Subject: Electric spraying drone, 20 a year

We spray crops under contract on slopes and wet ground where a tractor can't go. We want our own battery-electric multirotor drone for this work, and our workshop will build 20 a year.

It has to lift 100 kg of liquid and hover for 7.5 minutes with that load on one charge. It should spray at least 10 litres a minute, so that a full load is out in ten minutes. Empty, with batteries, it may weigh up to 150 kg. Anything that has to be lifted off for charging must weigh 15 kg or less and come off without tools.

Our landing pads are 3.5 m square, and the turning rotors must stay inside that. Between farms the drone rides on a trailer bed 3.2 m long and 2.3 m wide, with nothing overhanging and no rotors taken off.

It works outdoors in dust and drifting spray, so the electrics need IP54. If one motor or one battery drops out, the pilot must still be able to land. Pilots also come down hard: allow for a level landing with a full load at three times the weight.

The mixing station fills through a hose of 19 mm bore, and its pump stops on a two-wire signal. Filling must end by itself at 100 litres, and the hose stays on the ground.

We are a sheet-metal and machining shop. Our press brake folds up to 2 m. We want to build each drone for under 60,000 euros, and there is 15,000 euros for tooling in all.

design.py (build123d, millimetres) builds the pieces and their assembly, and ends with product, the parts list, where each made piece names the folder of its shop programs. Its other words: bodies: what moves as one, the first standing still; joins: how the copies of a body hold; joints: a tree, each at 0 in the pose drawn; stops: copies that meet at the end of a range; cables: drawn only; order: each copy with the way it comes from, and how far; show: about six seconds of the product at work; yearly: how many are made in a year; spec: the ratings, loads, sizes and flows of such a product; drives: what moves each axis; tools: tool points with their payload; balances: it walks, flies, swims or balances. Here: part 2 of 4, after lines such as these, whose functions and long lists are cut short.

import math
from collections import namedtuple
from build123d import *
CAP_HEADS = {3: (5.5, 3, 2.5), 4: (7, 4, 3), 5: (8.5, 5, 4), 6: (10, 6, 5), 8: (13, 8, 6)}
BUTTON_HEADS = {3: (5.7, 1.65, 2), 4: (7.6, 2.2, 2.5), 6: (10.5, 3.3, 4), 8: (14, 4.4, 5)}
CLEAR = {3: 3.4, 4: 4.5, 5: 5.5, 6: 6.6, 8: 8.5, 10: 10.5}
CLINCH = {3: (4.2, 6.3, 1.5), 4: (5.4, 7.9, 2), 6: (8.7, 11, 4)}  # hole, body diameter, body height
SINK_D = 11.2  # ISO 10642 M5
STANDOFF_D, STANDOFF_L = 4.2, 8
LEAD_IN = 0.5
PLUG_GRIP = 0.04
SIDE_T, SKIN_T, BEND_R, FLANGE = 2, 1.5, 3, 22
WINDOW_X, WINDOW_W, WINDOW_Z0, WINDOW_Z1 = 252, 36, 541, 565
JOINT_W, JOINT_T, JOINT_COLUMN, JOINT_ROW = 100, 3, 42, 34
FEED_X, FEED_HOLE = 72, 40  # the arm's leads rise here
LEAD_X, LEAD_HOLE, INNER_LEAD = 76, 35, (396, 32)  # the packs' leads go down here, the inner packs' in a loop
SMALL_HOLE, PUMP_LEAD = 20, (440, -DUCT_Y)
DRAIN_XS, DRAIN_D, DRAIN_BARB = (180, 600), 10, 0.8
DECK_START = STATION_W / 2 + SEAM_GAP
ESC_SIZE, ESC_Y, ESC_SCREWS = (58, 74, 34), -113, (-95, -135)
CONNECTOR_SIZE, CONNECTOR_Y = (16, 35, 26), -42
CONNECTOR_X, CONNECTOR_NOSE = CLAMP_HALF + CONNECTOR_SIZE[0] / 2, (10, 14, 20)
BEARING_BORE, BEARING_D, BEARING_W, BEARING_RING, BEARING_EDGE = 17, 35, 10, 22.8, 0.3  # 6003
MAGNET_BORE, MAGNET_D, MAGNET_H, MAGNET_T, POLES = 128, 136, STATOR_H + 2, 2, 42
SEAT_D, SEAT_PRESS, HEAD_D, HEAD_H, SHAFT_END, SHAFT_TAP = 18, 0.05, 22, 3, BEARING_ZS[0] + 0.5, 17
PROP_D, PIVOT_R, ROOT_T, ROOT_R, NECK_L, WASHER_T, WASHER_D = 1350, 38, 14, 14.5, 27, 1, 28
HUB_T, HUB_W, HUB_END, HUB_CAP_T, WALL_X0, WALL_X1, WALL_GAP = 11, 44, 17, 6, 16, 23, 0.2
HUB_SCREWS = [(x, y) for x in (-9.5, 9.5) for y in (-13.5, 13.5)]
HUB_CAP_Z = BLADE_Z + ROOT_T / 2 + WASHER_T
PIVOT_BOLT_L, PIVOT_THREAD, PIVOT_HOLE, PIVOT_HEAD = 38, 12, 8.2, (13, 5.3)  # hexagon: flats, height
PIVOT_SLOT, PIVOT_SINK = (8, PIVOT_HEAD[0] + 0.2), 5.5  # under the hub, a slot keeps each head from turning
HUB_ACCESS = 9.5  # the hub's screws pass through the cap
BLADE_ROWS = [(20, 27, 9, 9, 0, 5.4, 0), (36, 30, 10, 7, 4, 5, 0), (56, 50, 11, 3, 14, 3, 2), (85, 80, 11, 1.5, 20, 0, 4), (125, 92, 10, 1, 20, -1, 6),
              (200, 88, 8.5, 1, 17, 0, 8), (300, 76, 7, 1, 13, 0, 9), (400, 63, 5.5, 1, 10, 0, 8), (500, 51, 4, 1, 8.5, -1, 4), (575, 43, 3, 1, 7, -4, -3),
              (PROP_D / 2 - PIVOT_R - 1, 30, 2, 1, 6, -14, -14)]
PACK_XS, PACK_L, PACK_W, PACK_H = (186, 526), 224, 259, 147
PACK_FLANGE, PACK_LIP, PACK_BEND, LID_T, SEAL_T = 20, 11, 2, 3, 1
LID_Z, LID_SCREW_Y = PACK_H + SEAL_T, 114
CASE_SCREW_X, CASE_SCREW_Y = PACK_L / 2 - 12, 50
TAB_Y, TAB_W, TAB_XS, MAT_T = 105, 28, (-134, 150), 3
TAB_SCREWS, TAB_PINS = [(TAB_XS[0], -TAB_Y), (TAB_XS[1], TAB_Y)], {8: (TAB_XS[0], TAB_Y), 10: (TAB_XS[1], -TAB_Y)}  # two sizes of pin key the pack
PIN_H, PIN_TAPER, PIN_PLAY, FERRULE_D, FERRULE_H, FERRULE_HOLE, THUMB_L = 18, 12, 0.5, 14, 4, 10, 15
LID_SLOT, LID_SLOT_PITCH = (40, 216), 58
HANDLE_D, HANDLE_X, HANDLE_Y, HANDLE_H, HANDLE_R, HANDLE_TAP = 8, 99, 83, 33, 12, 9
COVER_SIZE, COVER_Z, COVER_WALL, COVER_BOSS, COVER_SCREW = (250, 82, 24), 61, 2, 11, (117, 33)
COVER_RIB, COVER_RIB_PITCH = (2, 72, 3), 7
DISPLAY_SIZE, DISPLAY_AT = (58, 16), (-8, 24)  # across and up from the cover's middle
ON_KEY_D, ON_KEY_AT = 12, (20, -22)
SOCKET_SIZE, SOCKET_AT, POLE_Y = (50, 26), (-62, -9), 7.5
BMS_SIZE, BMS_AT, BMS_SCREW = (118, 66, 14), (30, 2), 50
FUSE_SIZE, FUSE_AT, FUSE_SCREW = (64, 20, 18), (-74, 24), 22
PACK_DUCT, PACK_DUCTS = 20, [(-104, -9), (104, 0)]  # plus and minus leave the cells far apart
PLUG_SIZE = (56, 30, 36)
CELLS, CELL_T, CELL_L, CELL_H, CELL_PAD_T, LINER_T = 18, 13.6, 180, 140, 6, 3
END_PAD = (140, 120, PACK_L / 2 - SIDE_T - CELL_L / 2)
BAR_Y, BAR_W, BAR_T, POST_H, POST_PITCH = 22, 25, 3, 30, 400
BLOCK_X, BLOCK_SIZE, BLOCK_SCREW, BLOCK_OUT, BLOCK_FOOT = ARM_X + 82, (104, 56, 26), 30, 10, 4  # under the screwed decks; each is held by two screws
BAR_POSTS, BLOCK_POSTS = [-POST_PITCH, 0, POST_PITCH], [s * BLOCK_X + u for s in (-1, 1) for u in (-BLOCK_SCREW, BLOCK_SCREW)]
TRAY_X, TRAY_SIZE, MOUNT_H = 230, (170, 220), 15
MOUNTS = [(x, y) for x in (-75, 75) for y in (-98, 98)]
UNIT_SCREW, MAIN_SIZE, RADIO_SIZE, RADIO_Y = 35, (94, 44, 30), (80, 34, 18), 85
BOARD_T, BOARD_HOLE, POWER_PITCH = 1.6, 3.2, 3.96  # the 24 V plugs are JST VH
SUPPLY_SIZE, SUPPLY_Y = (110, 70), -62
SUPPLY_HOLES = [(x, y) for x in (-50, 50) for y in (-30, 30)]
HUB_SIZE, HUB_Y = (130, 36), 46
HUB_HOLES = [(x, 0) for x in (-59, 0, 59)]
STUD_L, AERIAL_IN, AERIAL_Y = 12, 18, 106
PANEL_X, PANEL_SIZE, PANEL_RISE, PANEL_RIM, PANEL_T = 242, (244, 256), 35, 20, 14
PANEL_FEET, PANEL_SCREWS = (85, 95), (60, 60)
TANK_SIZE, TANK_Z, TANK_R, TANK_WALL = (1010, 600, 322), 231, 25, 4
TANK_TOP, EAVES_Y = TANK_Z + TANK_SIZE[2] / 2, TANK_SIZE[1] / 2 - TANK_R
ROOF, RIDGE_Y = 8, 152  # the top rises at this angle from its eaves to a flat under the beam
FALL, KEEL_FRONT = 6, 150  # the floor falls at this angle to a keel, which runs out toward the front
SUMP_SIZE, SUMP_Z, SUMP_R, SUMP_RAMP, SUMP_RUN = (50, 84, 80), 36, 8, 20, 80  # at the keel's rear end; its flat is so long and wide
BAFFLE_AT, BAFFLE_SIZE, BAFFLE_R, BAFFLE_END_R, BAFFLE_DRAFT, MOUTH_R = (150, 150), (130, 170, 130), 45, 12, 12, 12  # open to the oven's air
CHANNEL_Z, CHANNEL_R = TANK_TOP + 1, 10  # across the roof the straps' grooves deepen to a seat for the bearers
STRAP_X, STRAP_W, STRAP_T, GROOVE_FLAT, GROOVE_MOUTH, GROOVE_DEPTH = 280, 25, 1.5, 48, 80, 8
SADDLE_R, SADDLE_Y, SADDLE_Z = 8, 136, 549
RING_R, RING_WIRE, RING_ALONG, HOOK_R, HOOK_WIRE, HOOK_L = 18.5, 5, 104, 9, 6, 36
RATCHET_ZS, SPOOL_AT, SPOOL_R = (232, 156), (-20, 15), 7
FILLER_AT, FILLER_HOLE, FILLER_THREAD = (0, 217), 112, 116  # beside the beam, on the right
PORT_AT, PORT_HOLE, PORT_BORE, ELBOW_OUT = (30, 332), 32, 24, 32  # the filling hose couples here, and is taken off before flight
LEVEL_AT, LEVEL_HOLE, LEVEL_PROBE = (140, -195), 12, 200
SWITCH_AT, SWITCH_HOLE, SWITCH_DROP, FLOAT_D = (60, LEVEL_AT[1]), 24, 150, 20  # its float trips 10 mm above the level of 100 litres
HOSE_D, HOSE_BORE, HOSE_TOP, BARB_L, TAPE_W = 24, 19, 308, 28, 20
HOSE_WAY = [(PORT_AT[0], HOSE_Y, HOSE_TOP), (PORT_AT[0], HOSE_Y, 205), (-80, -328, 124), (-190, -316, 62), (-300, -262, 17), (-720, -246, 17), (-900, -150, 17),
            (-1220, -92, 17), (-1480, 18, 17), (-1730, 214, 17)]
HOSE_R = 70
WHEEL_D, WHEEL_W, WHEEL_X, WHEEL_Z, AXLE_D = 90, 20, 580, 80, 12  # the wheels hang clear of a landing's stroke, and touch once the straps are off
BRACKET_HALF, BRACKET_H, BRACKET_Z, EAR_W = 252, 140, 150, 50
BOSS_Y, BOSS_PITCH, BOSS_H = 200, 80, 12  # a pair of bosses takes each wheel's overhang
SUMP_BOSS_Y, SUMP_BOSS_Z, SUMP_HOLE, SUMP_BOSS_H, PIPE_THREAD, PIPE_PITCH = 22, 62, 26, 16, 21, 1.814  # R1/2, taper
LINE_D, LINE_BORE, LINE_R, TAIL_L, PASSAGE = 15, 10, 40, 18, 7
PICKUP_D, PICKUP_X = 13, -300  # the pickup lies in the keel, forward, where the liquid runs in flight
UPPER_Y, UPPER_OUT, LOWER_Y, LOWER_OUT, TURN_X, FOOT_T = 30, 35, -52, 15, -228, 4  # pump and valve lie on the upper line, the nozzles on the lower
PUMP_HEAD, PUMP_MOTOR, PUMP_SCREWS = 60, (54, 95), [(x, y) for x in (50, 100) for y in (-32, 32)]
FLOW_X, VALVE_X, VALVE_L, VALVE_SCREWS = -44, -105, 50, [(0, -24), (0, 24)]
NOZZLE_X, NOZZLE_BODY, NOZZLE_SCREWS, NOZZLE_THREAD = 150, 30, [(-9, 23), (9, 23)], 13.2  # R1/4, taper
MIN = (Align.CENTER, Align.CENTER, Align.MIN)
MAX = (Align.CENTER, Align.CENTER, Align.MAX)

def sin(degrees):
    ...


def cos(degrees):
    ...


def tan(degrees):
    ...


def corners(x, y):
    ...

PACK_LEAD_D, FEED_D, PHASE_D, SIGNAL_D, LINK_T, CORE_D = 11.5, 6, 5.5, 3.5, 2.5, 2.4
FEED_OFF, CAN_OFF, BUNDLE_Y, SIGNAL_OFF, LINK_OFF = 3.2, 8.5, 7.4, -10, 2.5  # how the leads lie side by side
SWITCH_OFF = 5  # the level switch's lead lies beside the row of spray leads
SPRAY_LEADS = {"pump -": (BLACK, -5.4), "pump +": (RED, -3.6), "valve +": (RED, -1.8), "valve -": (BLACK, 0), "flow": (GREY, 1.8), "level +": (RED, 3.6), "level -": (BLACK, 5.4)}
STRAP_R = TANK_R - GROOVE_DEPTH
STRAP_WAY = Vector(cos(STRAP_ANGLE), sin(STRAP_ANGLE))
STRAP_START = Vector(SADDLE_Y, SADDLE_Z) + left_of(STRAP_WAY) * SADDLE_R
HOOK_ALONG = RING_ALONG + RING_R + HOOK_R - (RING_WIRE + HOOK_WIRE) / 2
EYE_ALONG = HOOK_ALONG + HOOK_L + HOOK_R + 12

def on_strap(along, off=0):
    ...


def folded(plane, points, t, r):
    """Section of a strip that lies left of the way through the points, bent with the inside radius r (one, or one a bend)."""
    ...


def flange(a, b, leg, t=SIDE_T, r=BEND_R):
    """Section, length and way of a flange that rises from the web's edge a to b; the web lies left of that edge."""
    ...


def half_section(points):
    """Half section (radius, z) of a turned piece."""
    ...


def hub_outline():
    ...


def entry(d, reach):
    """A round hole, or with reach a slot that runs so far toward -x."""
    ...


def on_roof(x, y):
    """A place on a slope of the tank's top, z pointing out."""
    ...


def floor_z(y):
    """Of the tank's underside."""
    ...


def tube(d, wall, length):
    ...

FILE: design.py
def make_magnet_ring():
    with BuildPart() as ring:
        with BuildSketch():
            Circle(MAGNET_D / 2 - 0.03)
            Circle(MAGNET_BORE / 2, mode=Mode.SUBTRACT)
            with PolarLocations(MAGNET_BORE / 2, POLES):
                Rectangle(2 * MAGNET_T, 1.5, mode=Mode.SUBTRACT)  # between the magnets
        extrude(amount=MAGNET_H)
        chamfer(ring.edges().filter_by(GeomType.CIRCLE).sort_by(SortBy.RADIUS)[-2:], LEAD_IN)
    return ring.part


def make_bearing_inner():
    with BuildPart() as ring:
        add(tube(BEARING_RING, (BEARING_RING - BEARING_BORE) / 2, BEARING_W))
        chamfer(ring.edges().filter_by(GeomType.CIRCLE).sort_by(SortBy.RADIUS)[:2], BEARING_EDGE)
    return ring.part


def make_bearing_outer():  # with its balls and seals as one
    with BuildPart() as ring:
        r, seal = BEARING_D / 2, BEARING_D / 2 - 2.5
        inner = BEARING_RING / 2 + 0.1
        revolve(half_section([(r, 0), (r, BEARING_W), (seal, BEARING_W), (seal, BEARING_W - 0.3), (inner, BEARING_W - 0.3), (inner, 0.3), (seal, 0.3), (seal, 0)]), Axis.Z)
        chamfer(ring.edges().filter_by(GeomType.CIRCLE).sort_by(SortBy.RADIUS)[-2:], BEARING_EDGE)
    return ring.part


def make_propeller_hub():
    with BuildPart() as hub:
        extrude(hub_outline(), HUB_T)
        with BuildSketch():  # these walls end the blades' fold
            with GridLocations(WALL_X0 + WALL_X1, 0, 2, 1):
                Rectangle(WALL_X1 - WALL_X0, HUB_W)
        extrude(amount=HUB_CAP_Z - WALL_GAP)
        Hole(HEAD_D / 2)
        with Locations(HUB_SCREWS):
            Hole(CLEAR[5] / 2)
        with Locations((-PIVOT_R, 0), (PIVOT_R, 0)):
            Hole(PIVOT_HOLE / 2)
        with BuildSketch():
            with GridLocations(2 * PIVOT_R, 0, 2, 1):
                SlotCenterToCenter(*PIVOT_SLOT)
        extrude(amount=PIVOT_SINK, mode=Mode.SUBTRACT)
    return hub.part


def make_hub_cap():
    with BuildPart() as cap:
        extrude(hub_outline(), HUB_CAP_T)
        with Locations((-PIVOT_R, 0), (PIVOT_R, 0)):
            Hole(PIVOT_HOLE / 2)
        with Locations(HUB_SCREWS):
            Hole(HUB_ACCESS / 2)
    return cap.part


def aerofoil(span, chord, thick, edge, angle, lead, rise, hand):
    """A cambered section, turned about 0.3 of its chord."""
    def point(f, side):
        half = thick * (1.48 * f**0.5 - 0.63 * f - 1.76 * f**2 + 1.42 * f**3 - 0.51 * f**4) + edge / 2 * f**0.5
        u, v = (0.3 - f) * chord, side * half + 0.008 * angle * chord * f * (1 - f)
        return hand * (lead + u * cos(angle) - v * sin(angle)), rise + u * sin(angle) + v * cos(angle)

    steps = (0.03, 0.12, 0.3, 0.52, 0.76, 1)
    points = [point(f, 1) for f in steps[::-1]] + [point(0, 0)] + [point(f, -1) for f in steps]
    with BuildSketch(Plane.YZ.offset(span)) as section:
        with BuildLine():
            Spline(*points)
            Line(points[-1], points[0])
        make_face()
    return section.sketch


def blade(hand):
    with BuildPart() as piece:
        loft([aerofoil(*row, hand) for row in BLADE_ROWS])
        with BuildSketch():
            Circle(ROOT_R)
            Rectangle(NECK_L, 2 * ROOT_R, align=(Align.MIN, Align.CENTER))
            Circle(8.1 / 2, mode=Mode.SUBTRACT)
        extrude(amount=ROOT_T / 2, both=True)
    return piece.part


def make_blade_ccw():
    return blade(1)


def make_blade_cw():
    return blade(-1)


def make_blade_washer():
    return tube(WASHER_D, (WASHER_D - PIVOT_HOLE) / 2, WASHER_T)


def make_pivot_bolt():
    with BuildPart() as bolt:
        with BuildSketch():
            RegularPolygon(PIVOT_HEAD[0] / 2, 6, major_radius=False)
        extrude(amount=PIVOT_HEAD[1])
        Cylinder(8 / 2, PIVOT_BOLT_L, align=MAX)
    return bolt.part


def make_speed_controller():
    with BuildPart() as case:
        Box(*ESC_SIZE, align=MIN)
        fillet(case.edges().filter_by(Axis.Y).group_by(Axis.Z)[-1], 8)
        with Locations((0, 0, ESC_SIZE[2])), GridLocations(7, 0, 6, 1):
            Box(3, ESC_SIZE[1] - 12, 10, mode=Mode.SUBTRACT)  # cooling fins
        with Locations([(0, y - ESC_Y) for y in ESC_SCREWS]):
            Hole(4 / 2, 9)
    return case.part


def connector_half(plug):
    with BuildPart() as half:
        Box(*CONNECTOR_SIZE, align=(Align.CENTER, Align.MIN, Align.CENTER))
        fillet(half.edges().filter_by(Axis.Y), 3)
        chamfer(half.faces().sort_by(Axis.Y)[0].edges(), 1.5)
        Box(CONNECTOR_NOSE[0] + PLUG_GRIP * plug, CONNECTOR_NOSE[1], CONNECTOR_NOSE[2] + PLUG_GRIP * plug, align=(Align.CENTER, Align.MAX if plug else Align.MIN, Align.CENTER), mode=Mode.ADD if plug else Mode.SUBTRACT)
    return half.part


def make_drive_socket():
    return connector_half(False)


def make_drive_plug():
    return connector_half(True)


# Battery packs


def on_cover(at, out=0):
    """A place on the pack's outer end: x across, y up, z out."""
    return Plane(origin=(PACK_L / 2 + out, at[0], COVER_Z + at[1]), x_dir=(0, 1, 0), z_dir=(1, 0, 0)).location


BMS_SCREWS = [(BMS_AT[0] + s * BMS_SCREW, BMS_AT[1] - 20) for s in (-1, 1)]
FUSE_SCREWS = [(FUSE_AT[0] + s * FUSE_SCREW, FUSE_AT[1]) for s in (-1, 1)]
LID_SCREWS = corners(CASE_SCREW_X, LID_SCREW_Y)


def make_pack_case():
    x, y = PACK_L / 2 - SIDE_T - PACK_BEND - 0.5, PACK_W / 2 - SKIN_T - PACK_BEND
    with BuildPart() as case:
        with BuildSketch() as floor:
            Rectangle(PACK_L, 2 * y)
            with Locations([(sum(TAB_XS) / 2, s * TAB_Y) for s in (-1, 1)]):
                SlotCenterToCenter(TAB_XS[1] - TAB_XS[0], TAB_W)
        extrude(amount=SKIN_T)
        extrude(*flange((-x, -y), (x, -y), PACK_H, SKIN_T, PACK_BEND))
        extrude(*flange((x, y), (-x, y), PACK_H, SKIN_T, PACK_BEND))
        with Locations(TAB_SCREWS):
            Hole(FERRULE_HOLE / 2)
        for d, at in TAB_PINS.items():
            with Locations(at):
                Hole((d + PIN_PLAY) / 2)
        with Locations(corners(CASE_SCREW_X, CASE_SCREW_Y)):
            Hole(CLEAR[4] / 2)
    return case.part


def pack_end(outer):
    """x across, y up from the pack's underside, z into the pack. Its lips hold the case's sides."""
    out = SIDE_T + PACK_BEND
    x, u, y0, y1 = PACK_W / 2 - PACK_BEND, PACK_W / 2 - 6, SKIN_T + out, PACK_H - out
    rim = [(-u, y0), (u, y0), (x, y0 + 4), (x, y1 - 2), (u, y1), (-u, y1), (-x, y1 - 2), (-x, y0 + 4)]
    with BuildPart() as panel:
        with BuildSketch():
            Polygon(*rim, align=None)
        extrude(amount=SIDE_T)
        for a, b, leg in zip(rim[::2], rim[1::2], (PACK_FLANGE, PACK_LIP) * 2):
            extrude(*flange(a, b, leg, SIDE_T, PACK_BEND))
        with Locations([Pos(s * CASE_SCREW_Y, SKIN_T, PACK_L / 2 - CASE_SCREW_X) * Rot(90, 0, 0) for s in (-1, 1)]):
            Hole(CLINCH[4][0] / 2, 2 * SIDE_T)
        with Locations([Pos(s * LID_SCREW_Y, PACK_H, PACK_L / 2 - CASE_SCREW_X) * Rot(90, 0, 0) for s in (-1, 1)]):
            Hole(CLINCH[4][0] / 2, 2 * SIDE_T)
        with Locations([Pos(s * HANDLE_Y, PACK_H, PACK_L / 2 - HANDLE_X) * Rot(90, 0, 0) for s in (-1, 1)]):
            Hole(CLEAR[8] / 2, 2 * SIDE_T)  # room for the heads of the handle's screws
        if outer:
            with Locations([(-a, COVER_Z + b) for a, b in corners(*COVER_SCREW)]):
                Hole(CLINCH[3][0] / 2)
            with Locations([(-a, COVER_Z + b) for a, b in BMS_SCREWS + FUSE_SCREWS]):
                Hole(CLEAR[3] / 2)
            with Locations([(-a, COVER_Z + b) for a, b in PACK_DUCTS]):
                Hole(PACK_DUCT / 2)
    return panel.part


def make_pack_front():
    return pack_end(True)


def make_pack_back():
    return pack_end(False)


def make_pack_lid():
    with BuildPart() as lid:
        with BuildSketch():
            RectangleRounded(PACK_L - 4, PACK_W, 3)
            with GridLocations(LID_SLOT_PITCH, 0, 3, 1):
                RectangleRounded(*LID_SLOT, 5, mode=Mode.SUBTRACT)
        extrude(amount=LID_T)
        with Locations(corners(HANDLE_X, HANDLE_Y) + LID_SCREWS):
            Hole(CLEAR[4] / 2)
    return lid.part


def make_lid_seal():  # shuts the lid's slots over the cells
    with BuildPart() as seal:
        with BuildSketch():
            RectangleRounded(PACK_L - 4, PACK_W, 3)
        extrude(amount=SEAL_T)
        with Locations(corners(HANDLE_X, HANDLE_Y)):
            Hole(CLEAR[8] / 2)
        with Locations(LID_SCREWS):
            Hole(CLEAR[4] / 2)
    return seal.part


def make_pack_handle():
    with BuildPart() as handle:
        with BuildLine(Plane.YZ) as way:
            FilletPolyline((-HANDLE_Y, 0), (-HANDLE_Y, HANDLE_H), (HANDLE_Y, HANDLE_H), (HANDLE_Y, 0), radius=HANDLE_R)
        with BuildSketch():
            with Locations((0, -HANDLE_Y)):
                Circle(HANDLE_D / 2)
        sweep(path=way.line)
        with Locations((0, -HANDLE_Y), (0, HANDLE_Y)):
            Hole(4 / 2, HANDLE_TAP)  # M4
    return handle.part


def make_pack_cover():
    """x across, y up, z out from the pack's end."""
    w, h, d = COVER_SIZE
    with BuildPart() as cover:
        with BuildSketch():
            RectangleRounded(w, h, 4)
        extrude(amount=d)
        chamfer(cover.faces().sort_by(Axis.Z)[-1].edges(), 1)
        with Locations([(0, 0, d / 2 + k * COVER_RIB_PITCH) for k in (-1, 0, 1)]), GridLocations(w + COVER_RIB[0], 0, 2, 1):
            Box(*COVER_RIB)
        with BuildSketch():
            RectangleRounded(w - 2 * COVER_WALL, h - 2 * COVER_WALL, 2)
            with Locations([(x + math.copysign(2, x), y + math.copysign(2, y)) for x, y in corners(*COVER_SCREW)]):
                RectangleRounded(COVER_BOSS + 4, COVER_BOSS + 4, 4, mode=Mode.SUBTRACT)
        extrude(amount=d - COVER_WALL, mode=Mode.SUBTRACT)
        with BuildSketch():
            with Locations(DISPLAY_AT):
                RectangleRounded(DISPLAY_SIZE[0] + 0.6, DISPLAY_SIZE[1] + 0.6, 1)
            with Locations(SOCKET_AT):
                RectangleRounded(SOCKET_SIZE[0] + 0.4, SOCKET_SIZE[1] + 0.4, 2)
            with Locations(ON_KEY_AT):
                Circle(ON_KEY_D / 2 + 0.3)
        extrude(amount=d, mode=Mode.SUBTRACT)
        with Locations([(x, y, d) for x, y in corners(*COVER_SCREW)]):
            CounterBoreHole(3.6 / 2, 7 / 2, d - 4)  # ISO 273 coarse
    return cover.part


def make_cell_stack():
    with BuildPart() as stack:
        Box(CELL_L, CELLS * CELL_T, CELL_H, align=MIN)
        with Locations((0, 0, CELL_H)), GridLocations(0, CELL_T, 1, CELLS - 1):
            Box(CELL_L, 1.5, 4, mode=Mode.SUBTRACT)  # between the pouches
    return stack.part


def make_cell_pad():
    with BuildPart() as pad:
        with BuildSketch():
            RectangleRounded(CELL_L - 4, CELL_H - 8, 4)
        extrude(amount=CELL_PAD_T)
    return pad.part


def make_end_pad():
    with BuildPart() as pad:
        with BuildSketch():
            RectangleRounded(*END_PAD[:2], 4)
        extrude(amount=END_PAD[2])
    return pad.part


def make_cell_liner():
    with BuildPart() as liner:
        with BuildSketch():
            RectangleRounded(CELL_L - 2, CELLS * CELL_T + 2, 2)
        extrude(amount=LINER_T)
    return liner.part


def make_pack_mat():
    with BuildPart() as mat:
        with BuildSketch():
            SlotCenterToCenter(TAB_XS[1] - TAB_XS[0], TAB_W)
            with GridLocations(TAB_XS[1] - TAB_XS[0], 0, 2, 1):
                Circle(max(TAB_PINS) / 2 + 1, mode=Mode.SUBTRACT)
        extrude(amount=MAT_T)
    return mat.part


def make_battery_manager():
    with BuildPart() as unit:
        Box(*BMS_SIZE, align=MIN)
        fillet(unit.edges().filter_by(Axis.Z), 3)
        with Locations((DISPLAY_AT[0] - BMS_AT[0], DISPLAY_AT[1] - BMS_AT[1], BMS_SIZE[2] - 2)):
            Box(*DISPLAY_SIZE, COVER_SIZE[2] - BMS_SIZE[2] + 1, align=MIN)
        with Locations((ON_KEY_AT[0] - BMS_AT[0], ON_KEY_AT[1] - BMS_AT[1])):
            Cylinder(ON_KEY_D / 2, COVER_SIZE[2], align=MIN)  # a membrane key
        with Locations([(x - BMS_AT[0], y - BMS_AT[1]) for x, y in BMS_SCREWS]):
            Hole(3 / 2, 6)
    return unit.part


def boxed_unit(size, screw_x):
    """A bought unit in a plain case, with two M3 holes in its foot."""
    with BuildPart() as unit:
        Box(*size, align=MIN)
        fillet(unit.edges().filter_by(Axis.Z), 3)
        chamfer(unit.faces().sort_by(Axis.Z)[-1].edges(), 1)
        with Locations((-screw_x, 0), (screw_x, 0)):
            Hole(3 / 2, 6)
    return unit.part


def make_pack_fuse():
    return boxed_unit(FUSE_SIZE, FUSE_SCREW)


def make_pack_socket():
    w, h = SOCKET_SIZE
    with BuildPart() as socket:
        Box(w + 4, h + 4, COVER_SIZE[2] - COVER_WALL, align=MIN)
        with BuildSketch():
            RectangleRounded(w, h, 2)
        extrude(amount=COVER_SIZE[2])
        with Locations((0, 0, COVER_SIZE[2])):
            Box(w - 6, h - 6, 16, align=MAX, mode=Mode.SUBTRACT)
    return socket.part


def make_pack_plug():
    w, h, d = PLUG_SIZE
    with BuildPart() as plug:
        Box(w, h, d, align=MIN)
        fillet(plug.edges().filter_by(Axis.Z), 3)
        Box(SOCKET_SIZE[0] - 6 + PLUG_GRIP, SOCKET_SIZE[1] - 6 + PLUG_GRIP, 15, align=MAX)
        with BuildSketch(Plane.XY.offset(d - 10)):  # pull handle
            with Locations((0, h / 2 + 7)):
                RectangleRounded(w + 16, 28, 9)
                RectangleRounded(w + 4, 16, 4, mode=Mode.SUBTRACT)
        extrude(amount=8)
    return plug.part


# Busbars, avionics, antennas


def make_busbar():
    with BuildPart() as bar:
        with BuildSketch():
            RectangleRounded(2 * BLOCK_X + BLOCK_SIZE[0], BAR_W, 3)
        extrude(amount=BAR_T)
        with Locations([(x, 0) for x in BAR_POSTS + BLOCK_POSTS]):
            Hole(7 / 2)
    return bar.part


def make_insulator():
    with BuildPart() as post:
        revolve(half_section([(0, 0), (12, 0), (12, 8), (9, 11), (9, POST_H - 11), (12, POST_H - 8), (12, POST_H), (0, POST_H)]), Axis.Z)
        with Locations((0, 0, 0), (0, 0, POST_H)):
            Hole(6 / 2, 11)
    return post.part


def make_terminal_block():  # with its cover as one; the fuse block has the same case
    with BuildPart() as block:
        with Locations((0, BLOCK_OUT)):
            Box(*BLOCK_SIZE, align=MIN)
        fillet(block.edges().filter_by(Axis.Z), 4)
        chamfer(block.faces().sort_by(Axis.Z)[-1].edges(), 1)
        with Locations([(s * BLOCK_SCREW, 0, BLOCK_SIZE[2]) for s in (-1, 1)]):
            CounterBoreHole(7 / 2, 6, BLOCK_SIZE[2] - BLOCK_FOOT)
    return block.part


SUPPLY_POSTS = [(x, SUPPLY_Y + y) for x, y in SUPPLY_HOLES]
HUB_POSTS = [(x, HUB_Y + y) for x, y in HUB_HOLES]
UNIT_SCREWS = [(x, y) for x in (-UNIT_SCREW, UNIT_SCREW) for y in (0, RADIO_Y, SUPPLY_Y)]


def make_avionics_tray():
    with BuildPart() as tray:
        with BuildSketch():
            RectangleRounded(*TRAY_SIZE, 8)
        extrude(amount=SIDE_T)
        with Locations(MOUNTS):
            Hole(CLEAR[4] / 2)
        with Locations(SUPPLY_POSTS + HUB_POSTS):
            Hole(STANDOFF_D / 2)
        with Locations(UNIT_SCREWS):
            Hole(CLEAR[3] / 2)
    return tray.part


def board(size, holes):
    with BuildPart() as bare:
        with BuildSketch():
            Rectangle(*size)
            with Locations(holes):
                Circle(BOARD_HOLE / 2, mode=Mode.SUBTRACT)
        extrude(amount=BOARD_T)
    return bare.part


def make_supply_board():
    return board(SUPPLY_SIZE, SUPPLY_HOLES)


def make_hub_board():
    return board(HUB_SIZE, HUB_HOLES)


def make_rubber_mount():
    with BuildPart() as mount:
        Cylinder(15 / 2, MOUNT_H, align=MIN)
        with Locations((0, 0, 0), (0, 0, MOUNT_H)):
            Hole(4 / 2, 5.5)
    return mount.part


def make_flight_controller():
    return boxed_unit(MAIN_SIZE, UNIT_SCREW)


def make_converter():
    return boxed_unit(MAIN_SIZE, UNIT_SCREW)


def make_radio():
    return boxed_unit(RADIO_SIZE, UNIT_SCREW)


def make_antenna_tray():
    """A frame with a sloping underside on two runners; z from the deck."""
    l, w = PANEL_SIZE
    under, top = PANEL_RISE - 14, PANEL_RISE + PANEL_RIM
    with BuildPart() as tray:
        with BuildSketch(Plane.XY.offset(under)):
            RectangleRounded(l - 24, w - 24, 4)
        with BuildSketch(Plane.XY.offset(PANEL_RISE)):
            RectangleRounded(l, w, 6)
        loft()
        with BuildSketch(Plane.XY.offset(PANEL_RISE)):
            RectangleRounded(l, w, 6)
        extrude(amount=PANEL_RIM)
        with Locations((0, 0, top - PANEL_T)):
            Box(l - 9.4, w - 9.4, PANEL_T, align=MIN, mode=Mode.SUBTRACT)
        with BuildSketch(Plane.XY.offset(under + 3)):  # hollow under the panel
            RectangleRounded(l - 28, w - 28, 4)
            with Locations(corners(*PANEL_SCREWS)):
                Circle(8, mode=Mode.SUBTRACT)
        extrude(amount=PANEL_RIM, mode=Mode.SUBTRACT)
        with Locations([(0, s * PANEL_FEET[1]) for s in (-1, 1)]):
            Box(l - 28, 12, under, align=MIN)
        with Locations([(s * (l / 2 - 17), 0) for s in (-1, 1)]):
            Box(6, 2 * PANEL_FEET[1], 12, align=MIN)
        Hole(40 / 2)
        with Locations([Pos(x, y, under) * Rot(180, 0, 0) for x, y in corners(*PANEL_SCREWS)]):
            CounterBoreHole(CLEAR[4] / 2, 8.5 / 2, top - PANEL_T - under - 6)
        with Locations(corners(*PANEL_FEET)):
            Hole(3.4 / 2, 14)  # for thread-forming screws
    return tray.part


def make_link_antenna():
    with BuildPart() as panel:
        Box(PANEL_SIZE[0] - 10, PANEL_SIZE[1] - 10, PANEL_T, align=MIN)
        fillet(panel.edges().filter_by(Axis.Z), 4)
        with Locations(corners(*PANEL_SCREWS)):
            Hole(4 / 2, 8)
    return panel.part


def on_stud(profile, rods=()):
    """A turned body on an M8 stud; rods are (start, end, start radius, end radius), with a knuckle at the start."""
    with BuildPart() as piece:
        revolve(half_section([(0, -STUD_L), (4, -STUD_L), (4, 0), *profile, (0, profile[-1][1])]), Axis.Z)
        for a, b, r0, r1 in rods:
            way = Vector(b) - Vector(a)
            with Locations(Plane(origin=a, z_dir=way)):
                Sphere(r0 + 1.5)
                Cone(r0, r1, way.length, align=MIN)
    return piece.part


def make_positioning_antenna():
    return on_stud([(12, 0), (12, 8), (11, 10), (11, 62), (9, 64)])


def make_compass():
    return on_stud([(13, 0), (13, 4), (10, 7)])


def make_rangefinder():
    return on_stud([(15, 0), (15, 10), (12, 14)])


def make_camera():
    with BuildPart() as camera:
        revolve(half_section([(0, -STUD_L), (4, -STUD_L), (4, 0), (34, 0), (34, 8), (29, 26), (0, 26)]), Axis.Z)
        with Locations((0, 0, 31)):
            Sphere(27)
    return camera.part


def make_nose_whip():
    return on_stud([(8, 0), (8, 8), (5, 14)], [((0, 0, 18), (190 * sin(29), 0, 18 + 190 * cos(29)), 5.5, 2)])


def make_tail_whip():
    return on_stud([(7, 0), (7, 14), (4, 22), (2.5, 125)])


def make_elbow_whip():
    return on_stud([(7, 0), (7, 8), (4, 12)], [((0, 0, 14), (30, 0, 88), 4, 3.5), ((30, 0, 88), (29, 0, 198), 4.5, 3)])


def make_stub_antenna():
    return on_stud([(6, 0), (6, 5), (4, 8), (3, 26)])


def make_stop_body():
    with BuildPart() as body:
        revolve(half_section([(0, -34), (7.5, -34), (7.5, -12), (8, -12), (8, 0), (11, 0), (11, 7), (0, 7)]), Axis.Z)
    return body.part


def make_stop_head():
    with BuildPart() as head:
        with Locations((0, 0, 12)):
            Cylinder(15, 12, align=MIN)
        fillet(head.edges().sort_by(Axis.Z)[-1], 6)
        with Locations((0, 0, 7)):
            Cylinder(6.5, 6, align=MIN)
    return head.part


def make_stop_nut():
    return make_nut(16, 19, 4)


def grommet(hole, leads=(), reach=0, t=SKIN_T):
    """A blind grommet, pierced so that it grips its leads (x, y, d); with reach it fills an open slot."""
    with BuildPart() as plug:
        extrude(entry(hole, reach), -t)
        extrude(entry(hole + 4, reach), 2)
        extrude(Pos(0, 0, -t) * entry(hole + 4, reach), -2)
        for x, y, d in leads:
            with Locations((x, y)):
                Hole(d / 2)
    return plug.part


PACK_LEADS = [(0, -POLE_Y, PACK_LEAD_D), (0, POLE_Y, PACK_LEAD_D), (SIGNAL_OFF, 0, SIGNAL_D)]


def make_feed_grommet():
    feeds = [(x, s * BUNDLE_Y + y, FEED_D) for s in (-1, 1) for x, y in corners(FEED_OFF, FEED_OFF)]
    return grommet(FEED_HOLE, feeds + [(x, y, SIGNAL_D) for x, y in corners(CAN_OFF, BUNDLE_Y)], FEED_X - DECK_START)


def make_edge_grommet():
    return grommet(LEAD_HOLE, PACK_LEADS, LEAD_X - DECK_START)


def make_lead_grommet():
    return grommet(LEAD_HOLE, PACK_LEADS)


def make_floor_grommet():
    return grommet(SMALL_HOLE, [(off, off, CORE_D) for _, off in SPRAY_LEADS.values()] + [(-SWITCH_OFF, SWITCH_OFF, SIGNAL_D)])


def make_link_grommet():
    return grommet(SMALL_HOLE, [(0, s * LINK_OFF, SIGNAL_D) for s in (-1, 1)])


def make_drain_valve():  # drawn shut; its tapered barb leads it through the floor
    r = DRAIN_D / 2
    with BuildPart() as valve:
        revolve(half_section([(0, 2), (r + 2, 2), (r + 2, 0), (r, 0), (r, -SKIN_T), (r + DRAIN_BARB, -SKIN_T), (r - LEAD_IN, -SKIN_T - 2), (0, -SKIN_T - 2)]), Axis.Z)
    return valve.part


def make_duct_grommet():
    return grommet(PACK_DUCT, [(0, s * LINK_OFF, LINK_T) for s in (-1, 1)], t=SIDE_T)


# Tank, straps and plumbing


def tank_section(inset, sunk=0):
    """Across the tank, about its middle. A strap's groove is so far sunk; it runs out toward the keel so that it dams nothing."""
    z = TANK_SIZE[2] / 2 - TANK_R
    ridge = z + (EAVES_Y - RIDGE_Y) * tan(ROOF)
    with BuildSketch() as section:
        Polygon((-EAVES_Y, -z), (0, -z - EAVES_Y * tan(FALL) - sunk), (EAVES_Y, -z), (EAVES_Y, z), (RIDGE_Y, ridge), (-RIDGE_Y, ridge), (-EAVES_Y, z), align=None)
        if inset < TANK_R:
            offset(amount=TANK_R - inset - sunk)
    return section.sketch


def tank_channel(inset):
    with BuildSketch(Plane.XZ) as section:
        with Locations((0, CHANNEL_Z + CHANNEL_R - TANK_Z)):
            Trapezoid(GROOVE_FLAT + 2 * TANK_R, TANK_R, 135, align=(Align.CENTER, Align.MIN))
        offset(amount=CHANNEL_R + inset)
    return section.sketch


def tank_baffle(inset):
    """What a hump of the mould leaves hollow: from its mouth on z = 0 to its rounded end."""
    (l, w, h), grow = BAFFLE_SIZE, inset * tan(45 - BAFFLE_DRAFT / 2)
    with BuildPart() as hump:
        with BuildSketch(Plane.XY.offset(inset)):
            RectangleRounded(l + 2 * grow, w + 2 * grow, BAFFLE_R + grow)
        extrude(amount=h)
        draft(hump.faces() - hump.faces().filter_by(Plane.XY), Plane.XY.offset(inset), BAFFLE_DRAFT)
        fillet(hump.edges().group_by(Axis.Z)[-1], BAFFLE_END_R + inset)
        with Locations((0, 0, inset)):
            Box(l + 2 * MOUTH_R, w + 2 * MOUTH_R, MOUTH_R, align=MAX)
        fillet(hump.faces().filter_by(Plane.XY).sort_by(Axis.Z)[1].inner_wires()[0].edges(), MOUTH_R - inset)
    return hump.part


def tank_sump(inset):
    """Flush with the rear wall, with ramps toward the front and both sides."""
    l, w, h = SUMP_SIZE
    x, y, z = TANK_SIZE[0] / 2 - SUMP_R, w / 2 + SUMP_RUN, SUMP_Z + SUMP_R - TANK_Z
    front, back = x - l - SUMP_RUN, x - SUMP_RUN * tan(SUMP_RAMP)
    with BuildPart() as sump:
        with BuildSketch(Plane.XY.offset(z)):
            Polygon((x, -w / 2), (x, w / 2), (back, y), (front, y), (front, -y), (back, -y), align=None)
        extrude(amount=h)
        for at, (u, v) in (((x - l, 0), (1, 0)), ((x, -w / 2), (0, 1)), ((x, w / 2), (0, -1))):
            split(bisect_by=Plane(origin=(*at, z), z_dir=(u * sin(SUMP_RAMP), v * sin(SUMP_RAMP), cos(SUMP_RAMP))))
        offset(amount=SUMP_R - inset)
    return sump.part


def tank_body(inset):
    """The tank's outside, or with inset its inside. Four baffles rise from the floor, and at each strap a groove runs round it."""
    l, w, h = TANK_SIZE
    x, z = l / 2 - TANK_R, h / 2 - TANK_R
    shift = inset * math.tan(math.atan2(2 * GROOVE_DEPTH, GROOVE_MOUTH - GROOVE_FLAT) / 2)
    groove = [(-GROOVE_MOUTH / 2 - shift, 0), (-GROOVE_FLAT / 2 - shift, GROOVE_DEPTH), (GROOVE_FLAT / 2 + shift, GROOVE_DEPTH), (GROOVE_MOUTH / 2 + shift, 0)]
    baffle, sump, channel = tank_baffle(inset), tank_sump(inset), tank_channel(inset)
    with BuildPart() as body:
        extrude(Plane.YZ * tank_section(TANK_R), x, both=True)
        split(bisect_by=Plane(origin=(-x, 0, -z), z_dir=(EAVES_Y * tan(FALL), 0, KEEL_FRONT)))
        offset(amount=TANK_R - inset)
        for at in (-STRAP_X, STRAP_X):
            with Locations((at, 0, 0)):
                Box(GROOVE_MOUTH + 2 * shift, 2 * w, 2 * h, mode=Mode.SUBTRACT)
            loft([Plane.YZ.offset(at + u) * tank_section(inset, sunk) for u, sunk in groove], ruled=True)
            extrude(Pos(at, 0, 0) * channel, w, both=True, mode=Mode.SUBTRACT)
        add([Pos(u, v, floor_z(v) - TANK_Z) * Rot(math.copysign(FALL, v), 0, 0) * baffle for u, v in corners(*BAFFLE_AT)], mode=Mode.SUBTRACT)
        add(sump)
    return body.part


def on_rear(y, z):
    """A place on the tank's rear wall: x across, y up, z aft."""
    return Plane(origin=(TANK_SIZE[0] / 2, y, z), x_dir=(0, 1, 0), z_dir=(1, 0, 0)).location

FILLER, LEVEL, SWITCH, PORT = on_roof(*FILLER_AT), on_roof(*LEVEL_AT), on_roof(*SWITCH_AT), Pos(PORT_AT[0], -TANK_SIZE[1] / 2, PORT_AT[1]) * Rot(90, 0, 0)
OUTLET, DRAIN = on_rear(SUMP_BOSS_Y, SUMP_BOSS_Z), on_rear(-SUMP_BOSS_Y, SUMP_BOSS_Z)
TANK_HOLES = [(Pos(0, 0, -TANK_Z) * place, d) for place, d in ((FILLER, FILLER_HOLE), (LEVEL, LEVEL_HOLE), (SWITCH, SWITCH_HOLE), (PORT, PORT_HOLE), (OUTLET, SUMP_HOLE), (DRAIN, SUMP_HOLE))]


def make_tank():
    with BuildPart() as tank:
        add(tank_body(0))
        add(tank_body(TANK_WALL), mode=Mode.SUBTRACT)
        for place, d in TANK_HOLES:
            with Locations(place):
                Hole(d / 2, 2 * TANK_WALL)
    return tank.part


def make_filler_neck():
    with BuildPart() as neck:
        r, bore = FILLER_HOLE / 2 - 0.2, FILLER_HOLE / 2 - 3
        revolve(half_section([(bore, -TANK_WALL), (r, -TANK_WALL), (r, 0), (r + 6, 0), (r + 6, 4), (FILLER_THREAD / 2, 4), (FILLER_THREAD / 2, 30), (bore, 30)]), Axis.Z)
    return neck.part


def make_filler_cap():
    r = FILLER_THREAD / 2
    with BuildPart() as cap:
        revolve(half_section([(0, 0), (r, 0), (r, -24), (r + 5, -24), (r + 5, 2), (r + 2, 5), (14, 5), (12, 11), (0, 11)]), Axis.Z)
        with Locations((0, 0, -11)), PolarLocations(r + 5, 12):
            Box(5, 6, 26)  # grip ribs
    return cap.part


def make_port_boss():  # the coupling's half on the tank; its valve, which shuts as the hose comes off, is left out
    with BuildPart() as boss:
        r = PORT_HOLE / 2 - 0.2
        revolve(half_section([(8, -12), (r, -12), (r, 0), (25, 0), (25, 6), (20, 8), (20, 16), (PORT_BORE / 2, 16), (PORT_BORE / 2, 0), (8, 0)]), Axis.Z)
    return boss.part


def make_port_elbow():  # the coupling's half on the hose, without its seal, latch and barbs
    """z out from the tank's wall; the barb points to -y."""
    drop = PORT_AT[1] - HOSE_TOP
    with BuildPart() as elbow:
        Cylinder(PORT_BORE / 2, ELBOW_OUT, align=MIN)
        with Locations((0, 0, ELBOW_OUT)):
            Sphere(15)
        with Locations(Pos(0, 0, ELBOW_OUT) * Rot(90, 0, 0)):
            Cylinder(HOSE_D / 2, drop, align=MIN)
            Cylinder(HOSE_BORE / 2, drop + BARB_L, align=MIN)
            Cylinder(14 / 2, drop + BARB_L, align=MIN, mode=Mode.SUBTRACT)
        Cylinder(16 / 2, ELBOW_OUT + 9, align=MIN, mode=Mode.SUBTRACT)
    return elbow.part


def make_level_sensor():
    r = LEVEL_HOLE / 2 - 0.2
    with BuildPart() as sensor:
        revolve(half_section([(0, -LEVEL_PROBE), (5, -LEVEL_PROBE), (5, -12), (r, -10), (r, 0), (15, 0), (15, 3), (5, 6), (0, 6)]), Axis.Z)
        with Locations((0, 0, 9)):
            Cylinder(6.5, 50, rotation=(0, 90, 0))  # a plug at each end
    return sensor.part


def make_level_switch():  # its float in one with the stem
    r, low, high = SWITCH_HOLE / 2 - 0.2, -SWITCH_DROP - 10, 10 - SWITCH_DROP
    with BuildPart() as switch:
        revolve(half_section([(0, low - 2), (6, low - 2), (6, low), (FLOAT_D / 2, low), (FLOAT_D / 2, high), (4, high), (4, -12), (r, -10), (r, 0), (17, 0), (17, 3), (5, 6), (0, 6)]), Axis.Z)
        with Locations((0, 0, 9)):
            Cylinder(6.5, 50, rotation=(0, 90, 0))  # a plug at each end
            Cylinder(4, 8, align=MIN)  # and one on top
    return switch.part


def make_sump_boss():
    r, bore = SUMP_HOLE / 2 - 0.2, PIPE_THREAD / 2
    with BuildPart() as boss:
        revolve(half_section([(bore, -TANK_WALL), (r, -TANK_WALL), (r, 0), (18, 0), (18, 5), (15, 7), (15, SUMP_BOSS_H), (bore, SUMP_BOSS_H)]), Axis.Z)
    return boss.part


def make_drain_plug():
    with BuildPart() as plug:
        with BuildSketch():
            RegularPolygon(24 / 2, 6, major_radius=False)
        extrude(amount=10)
        Cylinder(PIPE_THREAD / 2, SUMP_BOSS_H, align=MAX)
    return plug.part


def make_strainer():  # its bowl unscrews; without its screen and barbs
    """z aft from the boss's face."""
    out = BOSS_H + JOINT_T + UPPER_OUT - SUMP_BOSS_H
    with BuildPart() as strainer:
        revolve(half_section([(PASSAGE / 2, -SUMP_BOSS_H - TAIL_L), (PICKUP_D / 2 - 2, -SUMP_BOSS_H - TAIL_L), (PICKUP_D / 2 - 2, -SUMP_BOSS_H), (PIPE_THREAD / 2, -SUMP_BOSS_H), (PIPE_THREAD / 2, 0), (14, 0),
                              (14, out + 22), (11, out + 25), (0, out + 25), (0, out + 21), (11, out + 21), (11, 4), (PASSAGE / 2, 4)]), Axis.Z)
        with BuildSketch(Plane.ZX.offset(12)):
            with Locations((out, 0)):
                Circle(LINE_BORE / 2)
        extrude(amount=2 + TAIL_L)
        with Locations(Pos(0, 0, out) * Rot(-90, 0, 0)):
            Cylinder(PASSAGE / 2, 14 + TAIL_L, align=MIN, mode=Mode.SUBTRACT)
    return strainer.part


def make_pump():  # its diaphragms and valves are left out
    """About the middle of its head: the inlet points down, the outlet to -x."""
    d, length = PUMP_MOTOR
    ports = [Plane(origin=(0, 0, UPPER_OUT), z_dir=way) for way in ((0, -1, 0), (-1, 0, 0))]
    with BuildPart() as pump:
        with BuildSketch(Plane.YZ):
            with Locations((0, UPPER_OUT)):
                RectangleRounded(PUMP_HEAD, PUMP_HEAD, 10)
        extrude(amount=PUMP_HEAD / 2, both=True)
        with Locations(Pos(PUMP_HEAD / 2, 0, UPPER_OUT) * Rot(0, 90, 0)):
            Cylinder(d / 2, length, align=MIN)
        with Locations((75, 0)):
            Box(66, 76, FOOT_T, align=MIN)
            Box(66, 30, UPPER_OUT, align=MIN)
        with Locations(PUMP_SCREWS):
            Hole(CLEAR[4] / 2, FOOT_T)
        with Locations(ports):
            Cylinder(LINE_BORE / 2, PUMP_HEAD / 2 + TAIL_L, align=MIN)
        with Locations(ports):
            Cylinder(PASSAGE / 2, PUMP_HEAD / 2 + TAIL_L, align=MIN, mode=Mode.SUBTRACT)
        with Locations((0, 0, UPPER_OUT)):
            Box(20, 20, 20, mode=Mode.SUBTRACT)
    return pump.part


def make_spray_valve():  # drawn open, the tails without their barbs
    with BuildPart() as valve:
        Box(30, 60, FOOT_T, align=MIN)
        Box(30, 24, UPPER_OUT + 42, align=MIN)  # foot and coil
        with Locations(Pos(0, 0, UPPER_OUT) * Rot(0, 90, 0)):
            Cylinder(16, VALVE_L)
            Cylinder(LINE_BORE / 2, VALVE_L + 2 * TAIL_L)
            Hole(PASSAGE / 2)
        with Locations(VALVE_SCREWS):
            Hole(CLEAR[4] / 2, FOOT_T)
    return valve.part


def nozzle_body(ways):
    """The tails run along x; the nozzle screws in from below."""
    ports = [Plane(origin=(0, 0, LOWER_OUT), z_dir=(way, 0, 0)) for way in ways]
    with BuildPart() as body:
        Box(NOZZLE_BODY, NOZZLE_BODY, 2 * LOWER_OUT, align=MIN)
        fillet(body.edges().group_by(Axis.Z)[-1], 4)
        Box(NOZZLE_BODY, NOZZLE_BODY, FOOT_T, align=(Align.CENTER, Align.MIN, Align.MIN))
        with Locations(NOZZLE_SCREWS):
            Hole(CLEAR[4] / 2, FOOT_T)
        with Locations(ports):
            Cylinder(LINE_BORE / 2, NOZZLE_BODY / 2 + TAIL_L, align=MIN)
        with Locations(ports):
            Cylinder(PASSAGE / 2, NOZZLE_BODY / 2 + TAIL_L, align=MIN, mode=Mode.SUBTRACT)
        with Locations(Pos(0, -NOZZLE_BODY / 2, LOWER_OUT) * Rot(90, 0, 0)):
            Hole(NOZZLE_THREAD / 2, NOZZLE_BODY / 2 + PASSAGE / 2 + 1)
    return body.part


def make_nozzle_body():  # its anti-drip valve is left out
    return nozzle_body((-1, 1))


def make_end_nozzle_body():
    return nozzle_body((-1,))


def make_spray_nozzle():
    with BuildPart() as nozzle:
        revolve(half_section([(4, -10), (NOZZLE_THREAD / 2, -10), (NOZZLE_THREAD / 2, 0), (6, 0), (6, 16), (1.5, 16), (1.5, 11), (4, 8)]), Axis.Z)
        with BuildSketch():
            RegularPolygon(17 / 2, 6, major_radius=False)
            Circle(5, mode=Mode.SUBTRACT)
        extrude(amount=6)
        with Locations((0, 0, 16)):
            Box(14, 2, 6, mode=Mode.SUBTRACT)  # the slot spreads the fan across the track
    return nozzle.part


def bends(points, r):
    """Start, middle and end of the arc at each corner of a way, each with its heading."""
    points, arcs = [Vector(p) for p in points], []
    for before, corner, after in zip(points, points[1:], points[2:]):
        a, b = (corner - before).normalized(), (after - corner).normalized()
        half = a.get_angle(b) / 2
        middle = corner + (b - a).normalized() * (r / cos(half) - r)
        arcs.append([(corner - a * r * tan(half), a), (middle, (a + b).normalized()), (corner + b * r * tan(half), b)])
    return arcs


def hose_line(points, r):
    with BuildLine() as way:
        here = points[0]
        for arc in bends(points, r):
            Line(here, arc[0][0])
            here = ThreePointArc(*(point for point, _ in arc)) @ 1
        Line(here, points[-1])
    return way.wires()[0]


def hose(points, d=LINE_D, bore=LINE_BORE, r=LINE_R):
    line = hose_line(points, r)
    with BuildPart() as piece:
        with BuildSketch(Plane(origin=points[0], z_dir=line % 0)):
            Circle(d / 2)
            Circle(bore / 2, mode=Mode.SUBTRACT)
        sweep(path=line)
    return piece.part


def make_hose():
    return hose(HOSE_WAY, HOSE_D, HOSE_BORE, HOSE_R)


def make_pickup_hose():
    x, low = TANK_SIZE[0] / 2, floor_z(0) + TANK_WALL + PICKUP_D / 2 + 0.3
    return hose([(x, SUMP_BOSS_Y, SUMP_BOSS_Z), (x - 50, SUMP_BOSS_Y, SUMP_BOSS_Z), (STRAP_X + 60, 0, low), (PICKUP_X, 0, low)], PICKUP_D, PICKUP_D - 4, 200)


SPRAY_LINES = {
    "Suction hose": [(SUMP_BOSS_Y, SUMP_BOSS_Z + 14 - BRACKET_Z, UPPER_OUT), (SUMP_BOSS_Y, UPPER_Y - PUMP_HEAD / 2, UPPER_OUT)],
    "Pump hose": [(SUMP_BOSS_Y - PUMP_HEAD / 2, UPPER_Y, UPPER_OUT), (VALVE_X + VALVE_L / 2, UPPER_Y, UPPER_OUT)],
    "Valve hose": [(VALVE_X - VALVE_L / 2, UPPER_Y, UPPER_OUT), (TURN_X, UPPER_Y, UPPER_OUT), (TURN_X, LOWER_Y, LOWER_OUT), (-NOZZLE_X - NOZZLE_BODY / 2, LOWER_Y, LOWER_OUT)],
    "Nozzle hose": [(s * (NOZZLE_X - NOZZLE_BODY / 2), LOWER_Y, LOWER_OUT) for s in (-1, 1)]}


def make_spray_line(name):
    return hose(SPRAY_LINES[name])


def make_hose_clip():  # without its worm and slots
    with BuildPart() as clip:
        Cylinder(HOSE_D / 2 + 1, 9)
        with Locations((0, HOSE_D / 2 + 4, 0)):
            Box(18, 8, 9)  # worm housing
        Hole(HOSE_D / 2)
    return clip.part


def make_ear_clip(d):
    with BuildPart() as clip:
        Cylinder(d / 2 + 0.6, 7)
        with Locations((0, d / 2 + 1, 0)):
            Box(6, 3, 7)  # the ear, pinched
        Hole(d / 2)
    return clip.part


def make_hose_tape():  # it holds the wire on the hose
    return tube(HOSE_D + 2, 1, TAPE_W)


def make_flow_sensor():  # its two latched halves as one
    with BuildPart() as sensor:
        Box(28, 28, 26)
        fillet(sensor.edges().filter_by(Axis.Z), 8)
        Hole(LINE_D / 2)
    return sensor.part


def make_hose_coupler():  # for the filling station; drawn open, the tail without its barbs
    with BuildPart() as coupler:
        revolve(half_section([(7, -BARB_L), (HOSE_BORE / 2, -BARB_L), (HOSE_BORE / 2, 0), (14, 0), (14, 24), (16, 26), (16, 56), (PORT_BORE / 2, 56), (PORT_BORE / 2, 36), (7, 36)]), Axis.Z)
    return coupler.part


def strap_eye(centre, r):
    with BuildSketch(Plane.YZ) as eye:
        with Locations(centre):
            Circle(r + STRAP_T)
            Circle(r, mode=Mode.SUBTRACT)
    return eye.sketch


def make_hanger():
    """Webbing through the beam, over both saddles, with a sewn eye round each ring; x = 0 at the rings."""
    shift, eye_r, eye_w = WINDOW_X - STRAP_X, 3.4, 12
    top = SADDLE_Z + SADDLE_R
    corner = on_strap((top - STRAP_START.Y) / STRAP_WAY.Y)
    eye = RING_ALONG - RING_R + eye_r - RING_WIRE / 2 - 0.5
    with BuildPart() as hanger:
        extrude(folded(Plane.YZ.offset(shift), [(0, top), corner, on_strap(4)], STRAP_T, SADDLE_R), STRAP_W / 2, both=True)
        for along, x, width in ((4, shift, STRAP_W), (eye - 22, -6, STRAP_W - 3), (eye - eye_r - 0.5, 0, eye_w - 1)):
            with BuildSketch(Plane(origin=(x, *tuple(on_strap(along, STRAP_T / 2))[:2]), x_dir=(1, 0, 0), z_dir=(0, STRAP_WAY.X, STRAP_WAY.Y))):
                Rectangle(width, STRAP_T)
        loft(ruled=True)
        extrude(strap_eye(on_strap(eye, STRAP_T / 2), eye_r), eye_w / 2, both=True)
        mirror(about=Plane.XZ)
    return hanger.part


def make_strap_ring():  # without its screw gate
    with BuildPart() as ring:
        Torus(RING_R, RING_WIRE / 2)
    return ring.part


def make_strap_hook():  # its gate drawn shut and in one with it
    """y runs along the strap; the snap hook stands square to its flat eye."""
    with BuildPart() as hook:
        with BuildLine(Plane.YZ) as way:
            Line((0, HOOK_R), (HOOK_L, HOOK_R))
            TangentArc((HOOK_L, HOOK_R), (HOOK_L, -HOOK_R), tangent=(1, 0))
            Line((HOOK_L, -HOOK_R), (0, -HOOK_R))
            TangentArc((0, -HOOK_R), (0, HOOK_R), tangent=(-1, 0))
        with BuildSketch(Plane.XZ):
            with Locations((0, HOOK_R)):
                Circle(HOOK_WIRE / 2)
        sweep(path=way.line)
        bar = EYE_ALONG - HOOK_ALONG
        with BuildSketch():
            with Locations((0, bar - 5)):
                RectangleRounded(STRAP_W + 10, 14, 3)
            with Locations((0, bar - 4.5)):
                Rectangle(STRAP_W + 2, 5, mode=Mode.SUBTRACT)
        extrude(amount=1.5, both=True)
    return hook.part


def tank_strap(ratchet_z, loose_end):
    """From hook to hook under the tank, in its groove; on the left it is wound on the ratchet's spool."""
    y, eye_r = TANK_SIZE[1] / 2 - GROOVE_DEPTH, 2.5
    fall = math.degrees(math.atan(tan(FALL) + GROOVE_DEPTH / EAVES_Y))
    keel = TANK_Z - TANK_SIZE[2] / 2 + TANK_R - EAVES_Y * tan(fall) - STRAP_R / cos(fall)
    level = keel + STRAP_R / cos(fall) - STRAP_R
    corner = on_strap((y - STRAP_START.X) / STRAP_WAY.X)
    with BuildPart() as strap:
        extrude(folded(Plane.YZ, [on_strap(EYE_ALONG + eye_r + 0.5), corner, (y, keel + y * tan(fall)), (STRAP_R * tan(fall / 2), level), (0, level)], STRAP_T, STRAP_R), STRAP_W / 2, both=True)
        extrude(strap_eye(on_strap(EYE_ALONG, STRAP_T / 2), eye_r), STRAP_W / 2, both=True)
        mirror(about=Plane.XZ)
        with BuildSketch(Plane.YZ):
            with Locations((-y - STRAP_T - SPOOL_AT[1], ratchet_z + SPOOL_AT[0])):
                Circle(SPOOL_R + 2 * STRAP_T)
                Rectangle(SPOOL_AT[1] + STRAP_T / 2, 2 * STRAP_T, align=(Align.MIN, Align.CENTER))
                Circle(SPOOL_R, mode=Mode.SUBTRACT)
        extrude(amount=STRAP_W / 2, both=True)
        if loose_end:
            with BuildSketch(Plane(origin=(STRAP_W / 2 - 1, -y - STRAP_T / 2, TANK_TOP - TANK_R - 14), x_dir=(0, 1, 0), z_dir=(1, 0, 0))):
                Rectangle(STRAP_T - 0.2, STRAP_W + 2)
            extrude(amount=66, dir=(0.6, -0.45, -0.6))
    return strap.part


def make_front_strap():
    return tank_strap(RATCHET_ZS[0], True)


def make_rear_strap():
    return tank_strap(RATCHET_ZS[1], False)


def make_ratchet_frame():  # without teeth and pawls
    """z out from the webbing, y up."""
    inside = STRAP_W + 6
    with BuildPart() as frame:
        with Locations((0, 16, 0)):
            Box(inside, 44, 2, align=MIN)
        with BuildSketch(Plane.YZ.offset(inside / 2)):
            with Locations((0, 8)):
                Rectangle(76, 16)
            with Locations(SPOOL_AT):
                Circle(13)
        extrude(amount=1.5)
        mirror(about=Plane.YZ)
        with Locations((0, *SPOOL_AT)):
            Cylinder(SPOOL_R, inside, rotation=(0, 90, 0))
    return frame.part


def make_ratchet_handle():
    with BuildPart() as handle:
        with BuildSketch(Plane.YZ.offset(STRAP_W / 2 + 0.5)):
            Polygon((SPOOL_AT[0], 18), (66, 18), (66, 30), (SPOOL_AT[0], 26), align=None)
            with Locations(SPOOL_AT):
                Circle(12)
                Circle(SPOOL_R, mode=Mode.SUBTRACT)
        extrude(amount=2)
        mirror(about=Plane.YZ)
        with Locations((0, 44, 24)):
            Box(STRAP_W + 7, 48, 14)  # grip
        with Locations((0, 44, 31)), GridLocations(0, 8, 1, 5):
            Box(STRAP_W + 7, 3, 3, mode=Mode.SUBTRACT)
    return handle.part


def make_wheel_boss():
    with BuildPart() as boss:
        Cylinder(15, BOSS_H, align=MIN)
        with Locations((0, 0, BOSS_H)):
            Hole(8 / 2, 10)
    return boss.part


BOSSES = corners(BOSS_Y, BOSS_PITCH / 2)
AXLE_AT = (WHEEL_Z - BRACKET_Z, WHEEL_X - TANK_SIZE[0] / 2 - BOSS_H)
SPRAY_UNITS = {"Pump": ((SUMP_BOSS_Y, UPPER_Y), PUMP_SCREWS), "Spray valve": ((VALVE_X, UPPER_Y), VALVE_SCREWS),
               "Nozzle body": ((-NOZZLE_X, LOWER_Y), NOZZLE_SCREWS), "End nozzle body": ((NOZZLE_X, LOWER_Y), NOZZLE_SCREWS)}
SPRAY_SCREWS = [(x + u, y + v) for (x, y), screws in SPRAY_UNITS.values() for u, v in screws]


def make_wheel_bracket():  # x across, y up, z aft
    x, y, out = BRACKET_HALF - BEND_R - JOINT_T, BRACKET_H / 2, BEND_R + JOINT_T + 10
    with BuildPart() as bracket:
        with BuildSketch():
            Rectangle(x, BRACKET_H, align=(Align.MIN, Align.CENTER))
            with Locations([p for p in BOSSES if p[0] > 0]):
                Circle(CLEAR[8] / 2, mode=Mode.SUBTRACT)
        extrude(amount=JOINT_T)
        extrude(*flange((x, -y), (x, y), out, JOINT_T))
        with BuildSketch(Plane.YZ.offset(BRACKET_HALF)) as ear:
            Polygon((-y, out), (y, out), (y, out + 12), (EAR_W - y, out + 12), (AXLE_AT[0] + 10, AXLE_AT[1] + 14), (AXLE_AT[0] - 14, AXLE_AT[1] + 14),
                    (AXLE_AT[0] - 14, AXLE_AT[1] - 10), align=None)
            fillet(ear.vertices().filter_by(lambda v: v.Y > out + 1), 10)
            with Locations(AXLE_AT):
                Circle(CLEAR[10] / 2, mode=Mode.SUBTRACT)
        extrude(amount=-JOINT_T)
        mirror(about=Plane.YZ)
        with Locations(SPRAY_SCREWS):
            Hole(CLINCH[4][0] / 2)
    return bracket.part


def make_wheel():
    r, w = WHEEL_D / 2, WHEEL_W / 2 - 0.2
    with BuildPart() as wheel:
        with BuildSketch(Plane.XZ) as section:
            Polygon((AXLE_D / 2 + 0.1, -w), (12, -w), (14, 3 - w), (r - 12, 3 - w), (r - 10, -w), (r, -w), (r, w), (r - 10, w), (r - 12, w - 3), (14, w - 3), (12, w), (AXLE_D / 2 + 0.1, w), align=None)
            fillet(section.vertices().group_by(Axis.X)[-1], 5)
        revolve(axis=Axis.Z)
    return wheel.part


def make_axle_screw():
    with BuildPart() as axle:
        revolve(half_section([(0, -16), (5, -16), (5, 0), (AXLE_D / 2, 0), (AXLE_D / 2, WHEEL_W), (9, WHEEL_W), (9, WHEEL_W + 8), (0, WHEEL_W + 8)]), Axis.Z)
        with BuildSketch(Plane.XY.offset(WHEEL_W + 8)):
            RegularPolygon(3, 6, major_radius=False)
        extrude(amount=-4, mode=Mode.SUBTRACT)
    return axle.part


# Standard fasteners


def screw(d, length, head, domed=False):
    across, high, key = head
    with BuildPart() as piece:
        crown = [(across / 2, 0.15 * high), (0.38 * across, 0.65 * high), (0.2 * across, high)] if domed else [(across / 2, high)]
        revolve(half_section([(0, -length), (d / 2, -length), (d / 2, 0), (across / 2, 0), *crown, (0, high)]), Axis.Z)
        with BuildSketch(Plane.XY.offset(high)):
            RegularPolygon(key / 2, 6, major_radius=False)
        extrude(amount=-0.55 * high, mode=Mode.SUBTRACT)
    return piece.part


def make_cap_screw(d, length):
    return screw(d, length, CAP_HEADS[d])


def make_button_screw(d, length):
    return screw(d, length, BUTTON_HEADS[d], domed=True)


def make_countersunk_screw(d, length):
    with BuildPart() as piece:
        revolve(half_section([(0, -length), (d / 2, -length), (d / 2, (d - SINK_D) / 2), (SINK_D / 2, 0), (0, 0)]), Axis.Z)
        with BuildSketch():
            RegularPolygon(1.5, 6, major_radius=False)
        extrude(amount=-2, mode=Mode.SUBTRACT)
    return piece.part


def make_tapping_screw():
    return screw(4.2, 13, (8, 3.1, 3), domed=True)


def make_thumb_screw():  # without the ring and spring that keep it in its ferrule
    with BuildPart() as piece:
        revolve(half_section([(0, -THUMB_L), (3, -THUMB_L), (3, 0), (6, 0), (6, 5), (9.4, 5), (10, 5.6), (10, 11.4), (9.4, 12), (0, 12)]), Axis.Z)
    return piece.part


def make_ferrule():
    with BuildPart() as piece:
        Cylinder(FERRULE_D / 2, FERRULE_H, align=MIN)
        Cylinder(FERRULE_HOLE / 2, SKIN_T, align=MAX)
        Hole(7.6 / 2)  # the screw floats in it
    return piece.part


def make_guide_pin(d):
    with BuildPart() as pin:
        revolve(half_section([(0, -6), (3, -6), (3, 0), (d / 2, 0), (d / 2, PIN_H - PIN_TAPER), (2.2, PIN_H), (0, PIN_H)]), Axis.Z)
        with BuildSketch(Plane.XY.offset(PIN_H)):
            RegularPolygon(2.5 / 2, 6, major_radius=False)
        extrude(amount=-3, mode=Mode.SUBTRACT)
    return pin.part


def make_nut(d, flats, high):
    with BuildPart() as piece:
        with BuildSketch():
            RegularPolygon(flats / 2, 6, major_radius=False)
            Circle(d / 2, mode=Mode.SUBTRACT)
        extrude(amount=high)
    return piece.part


def make_washer(bore, across, t):
    return tube(across, (across - bore) / 2, t)


def make_clinch_nut(d):
    hole, across, high = CLINCH[d]
    with BuildPart() as piece:
        revolve(half_section([(d / 2, -0.9), (hole / 2, -0.9), (hole / 2, 0), (across / 2, 0), (across / 2, high), (d / 2, high)]), Axis.Z)
    return piece.part
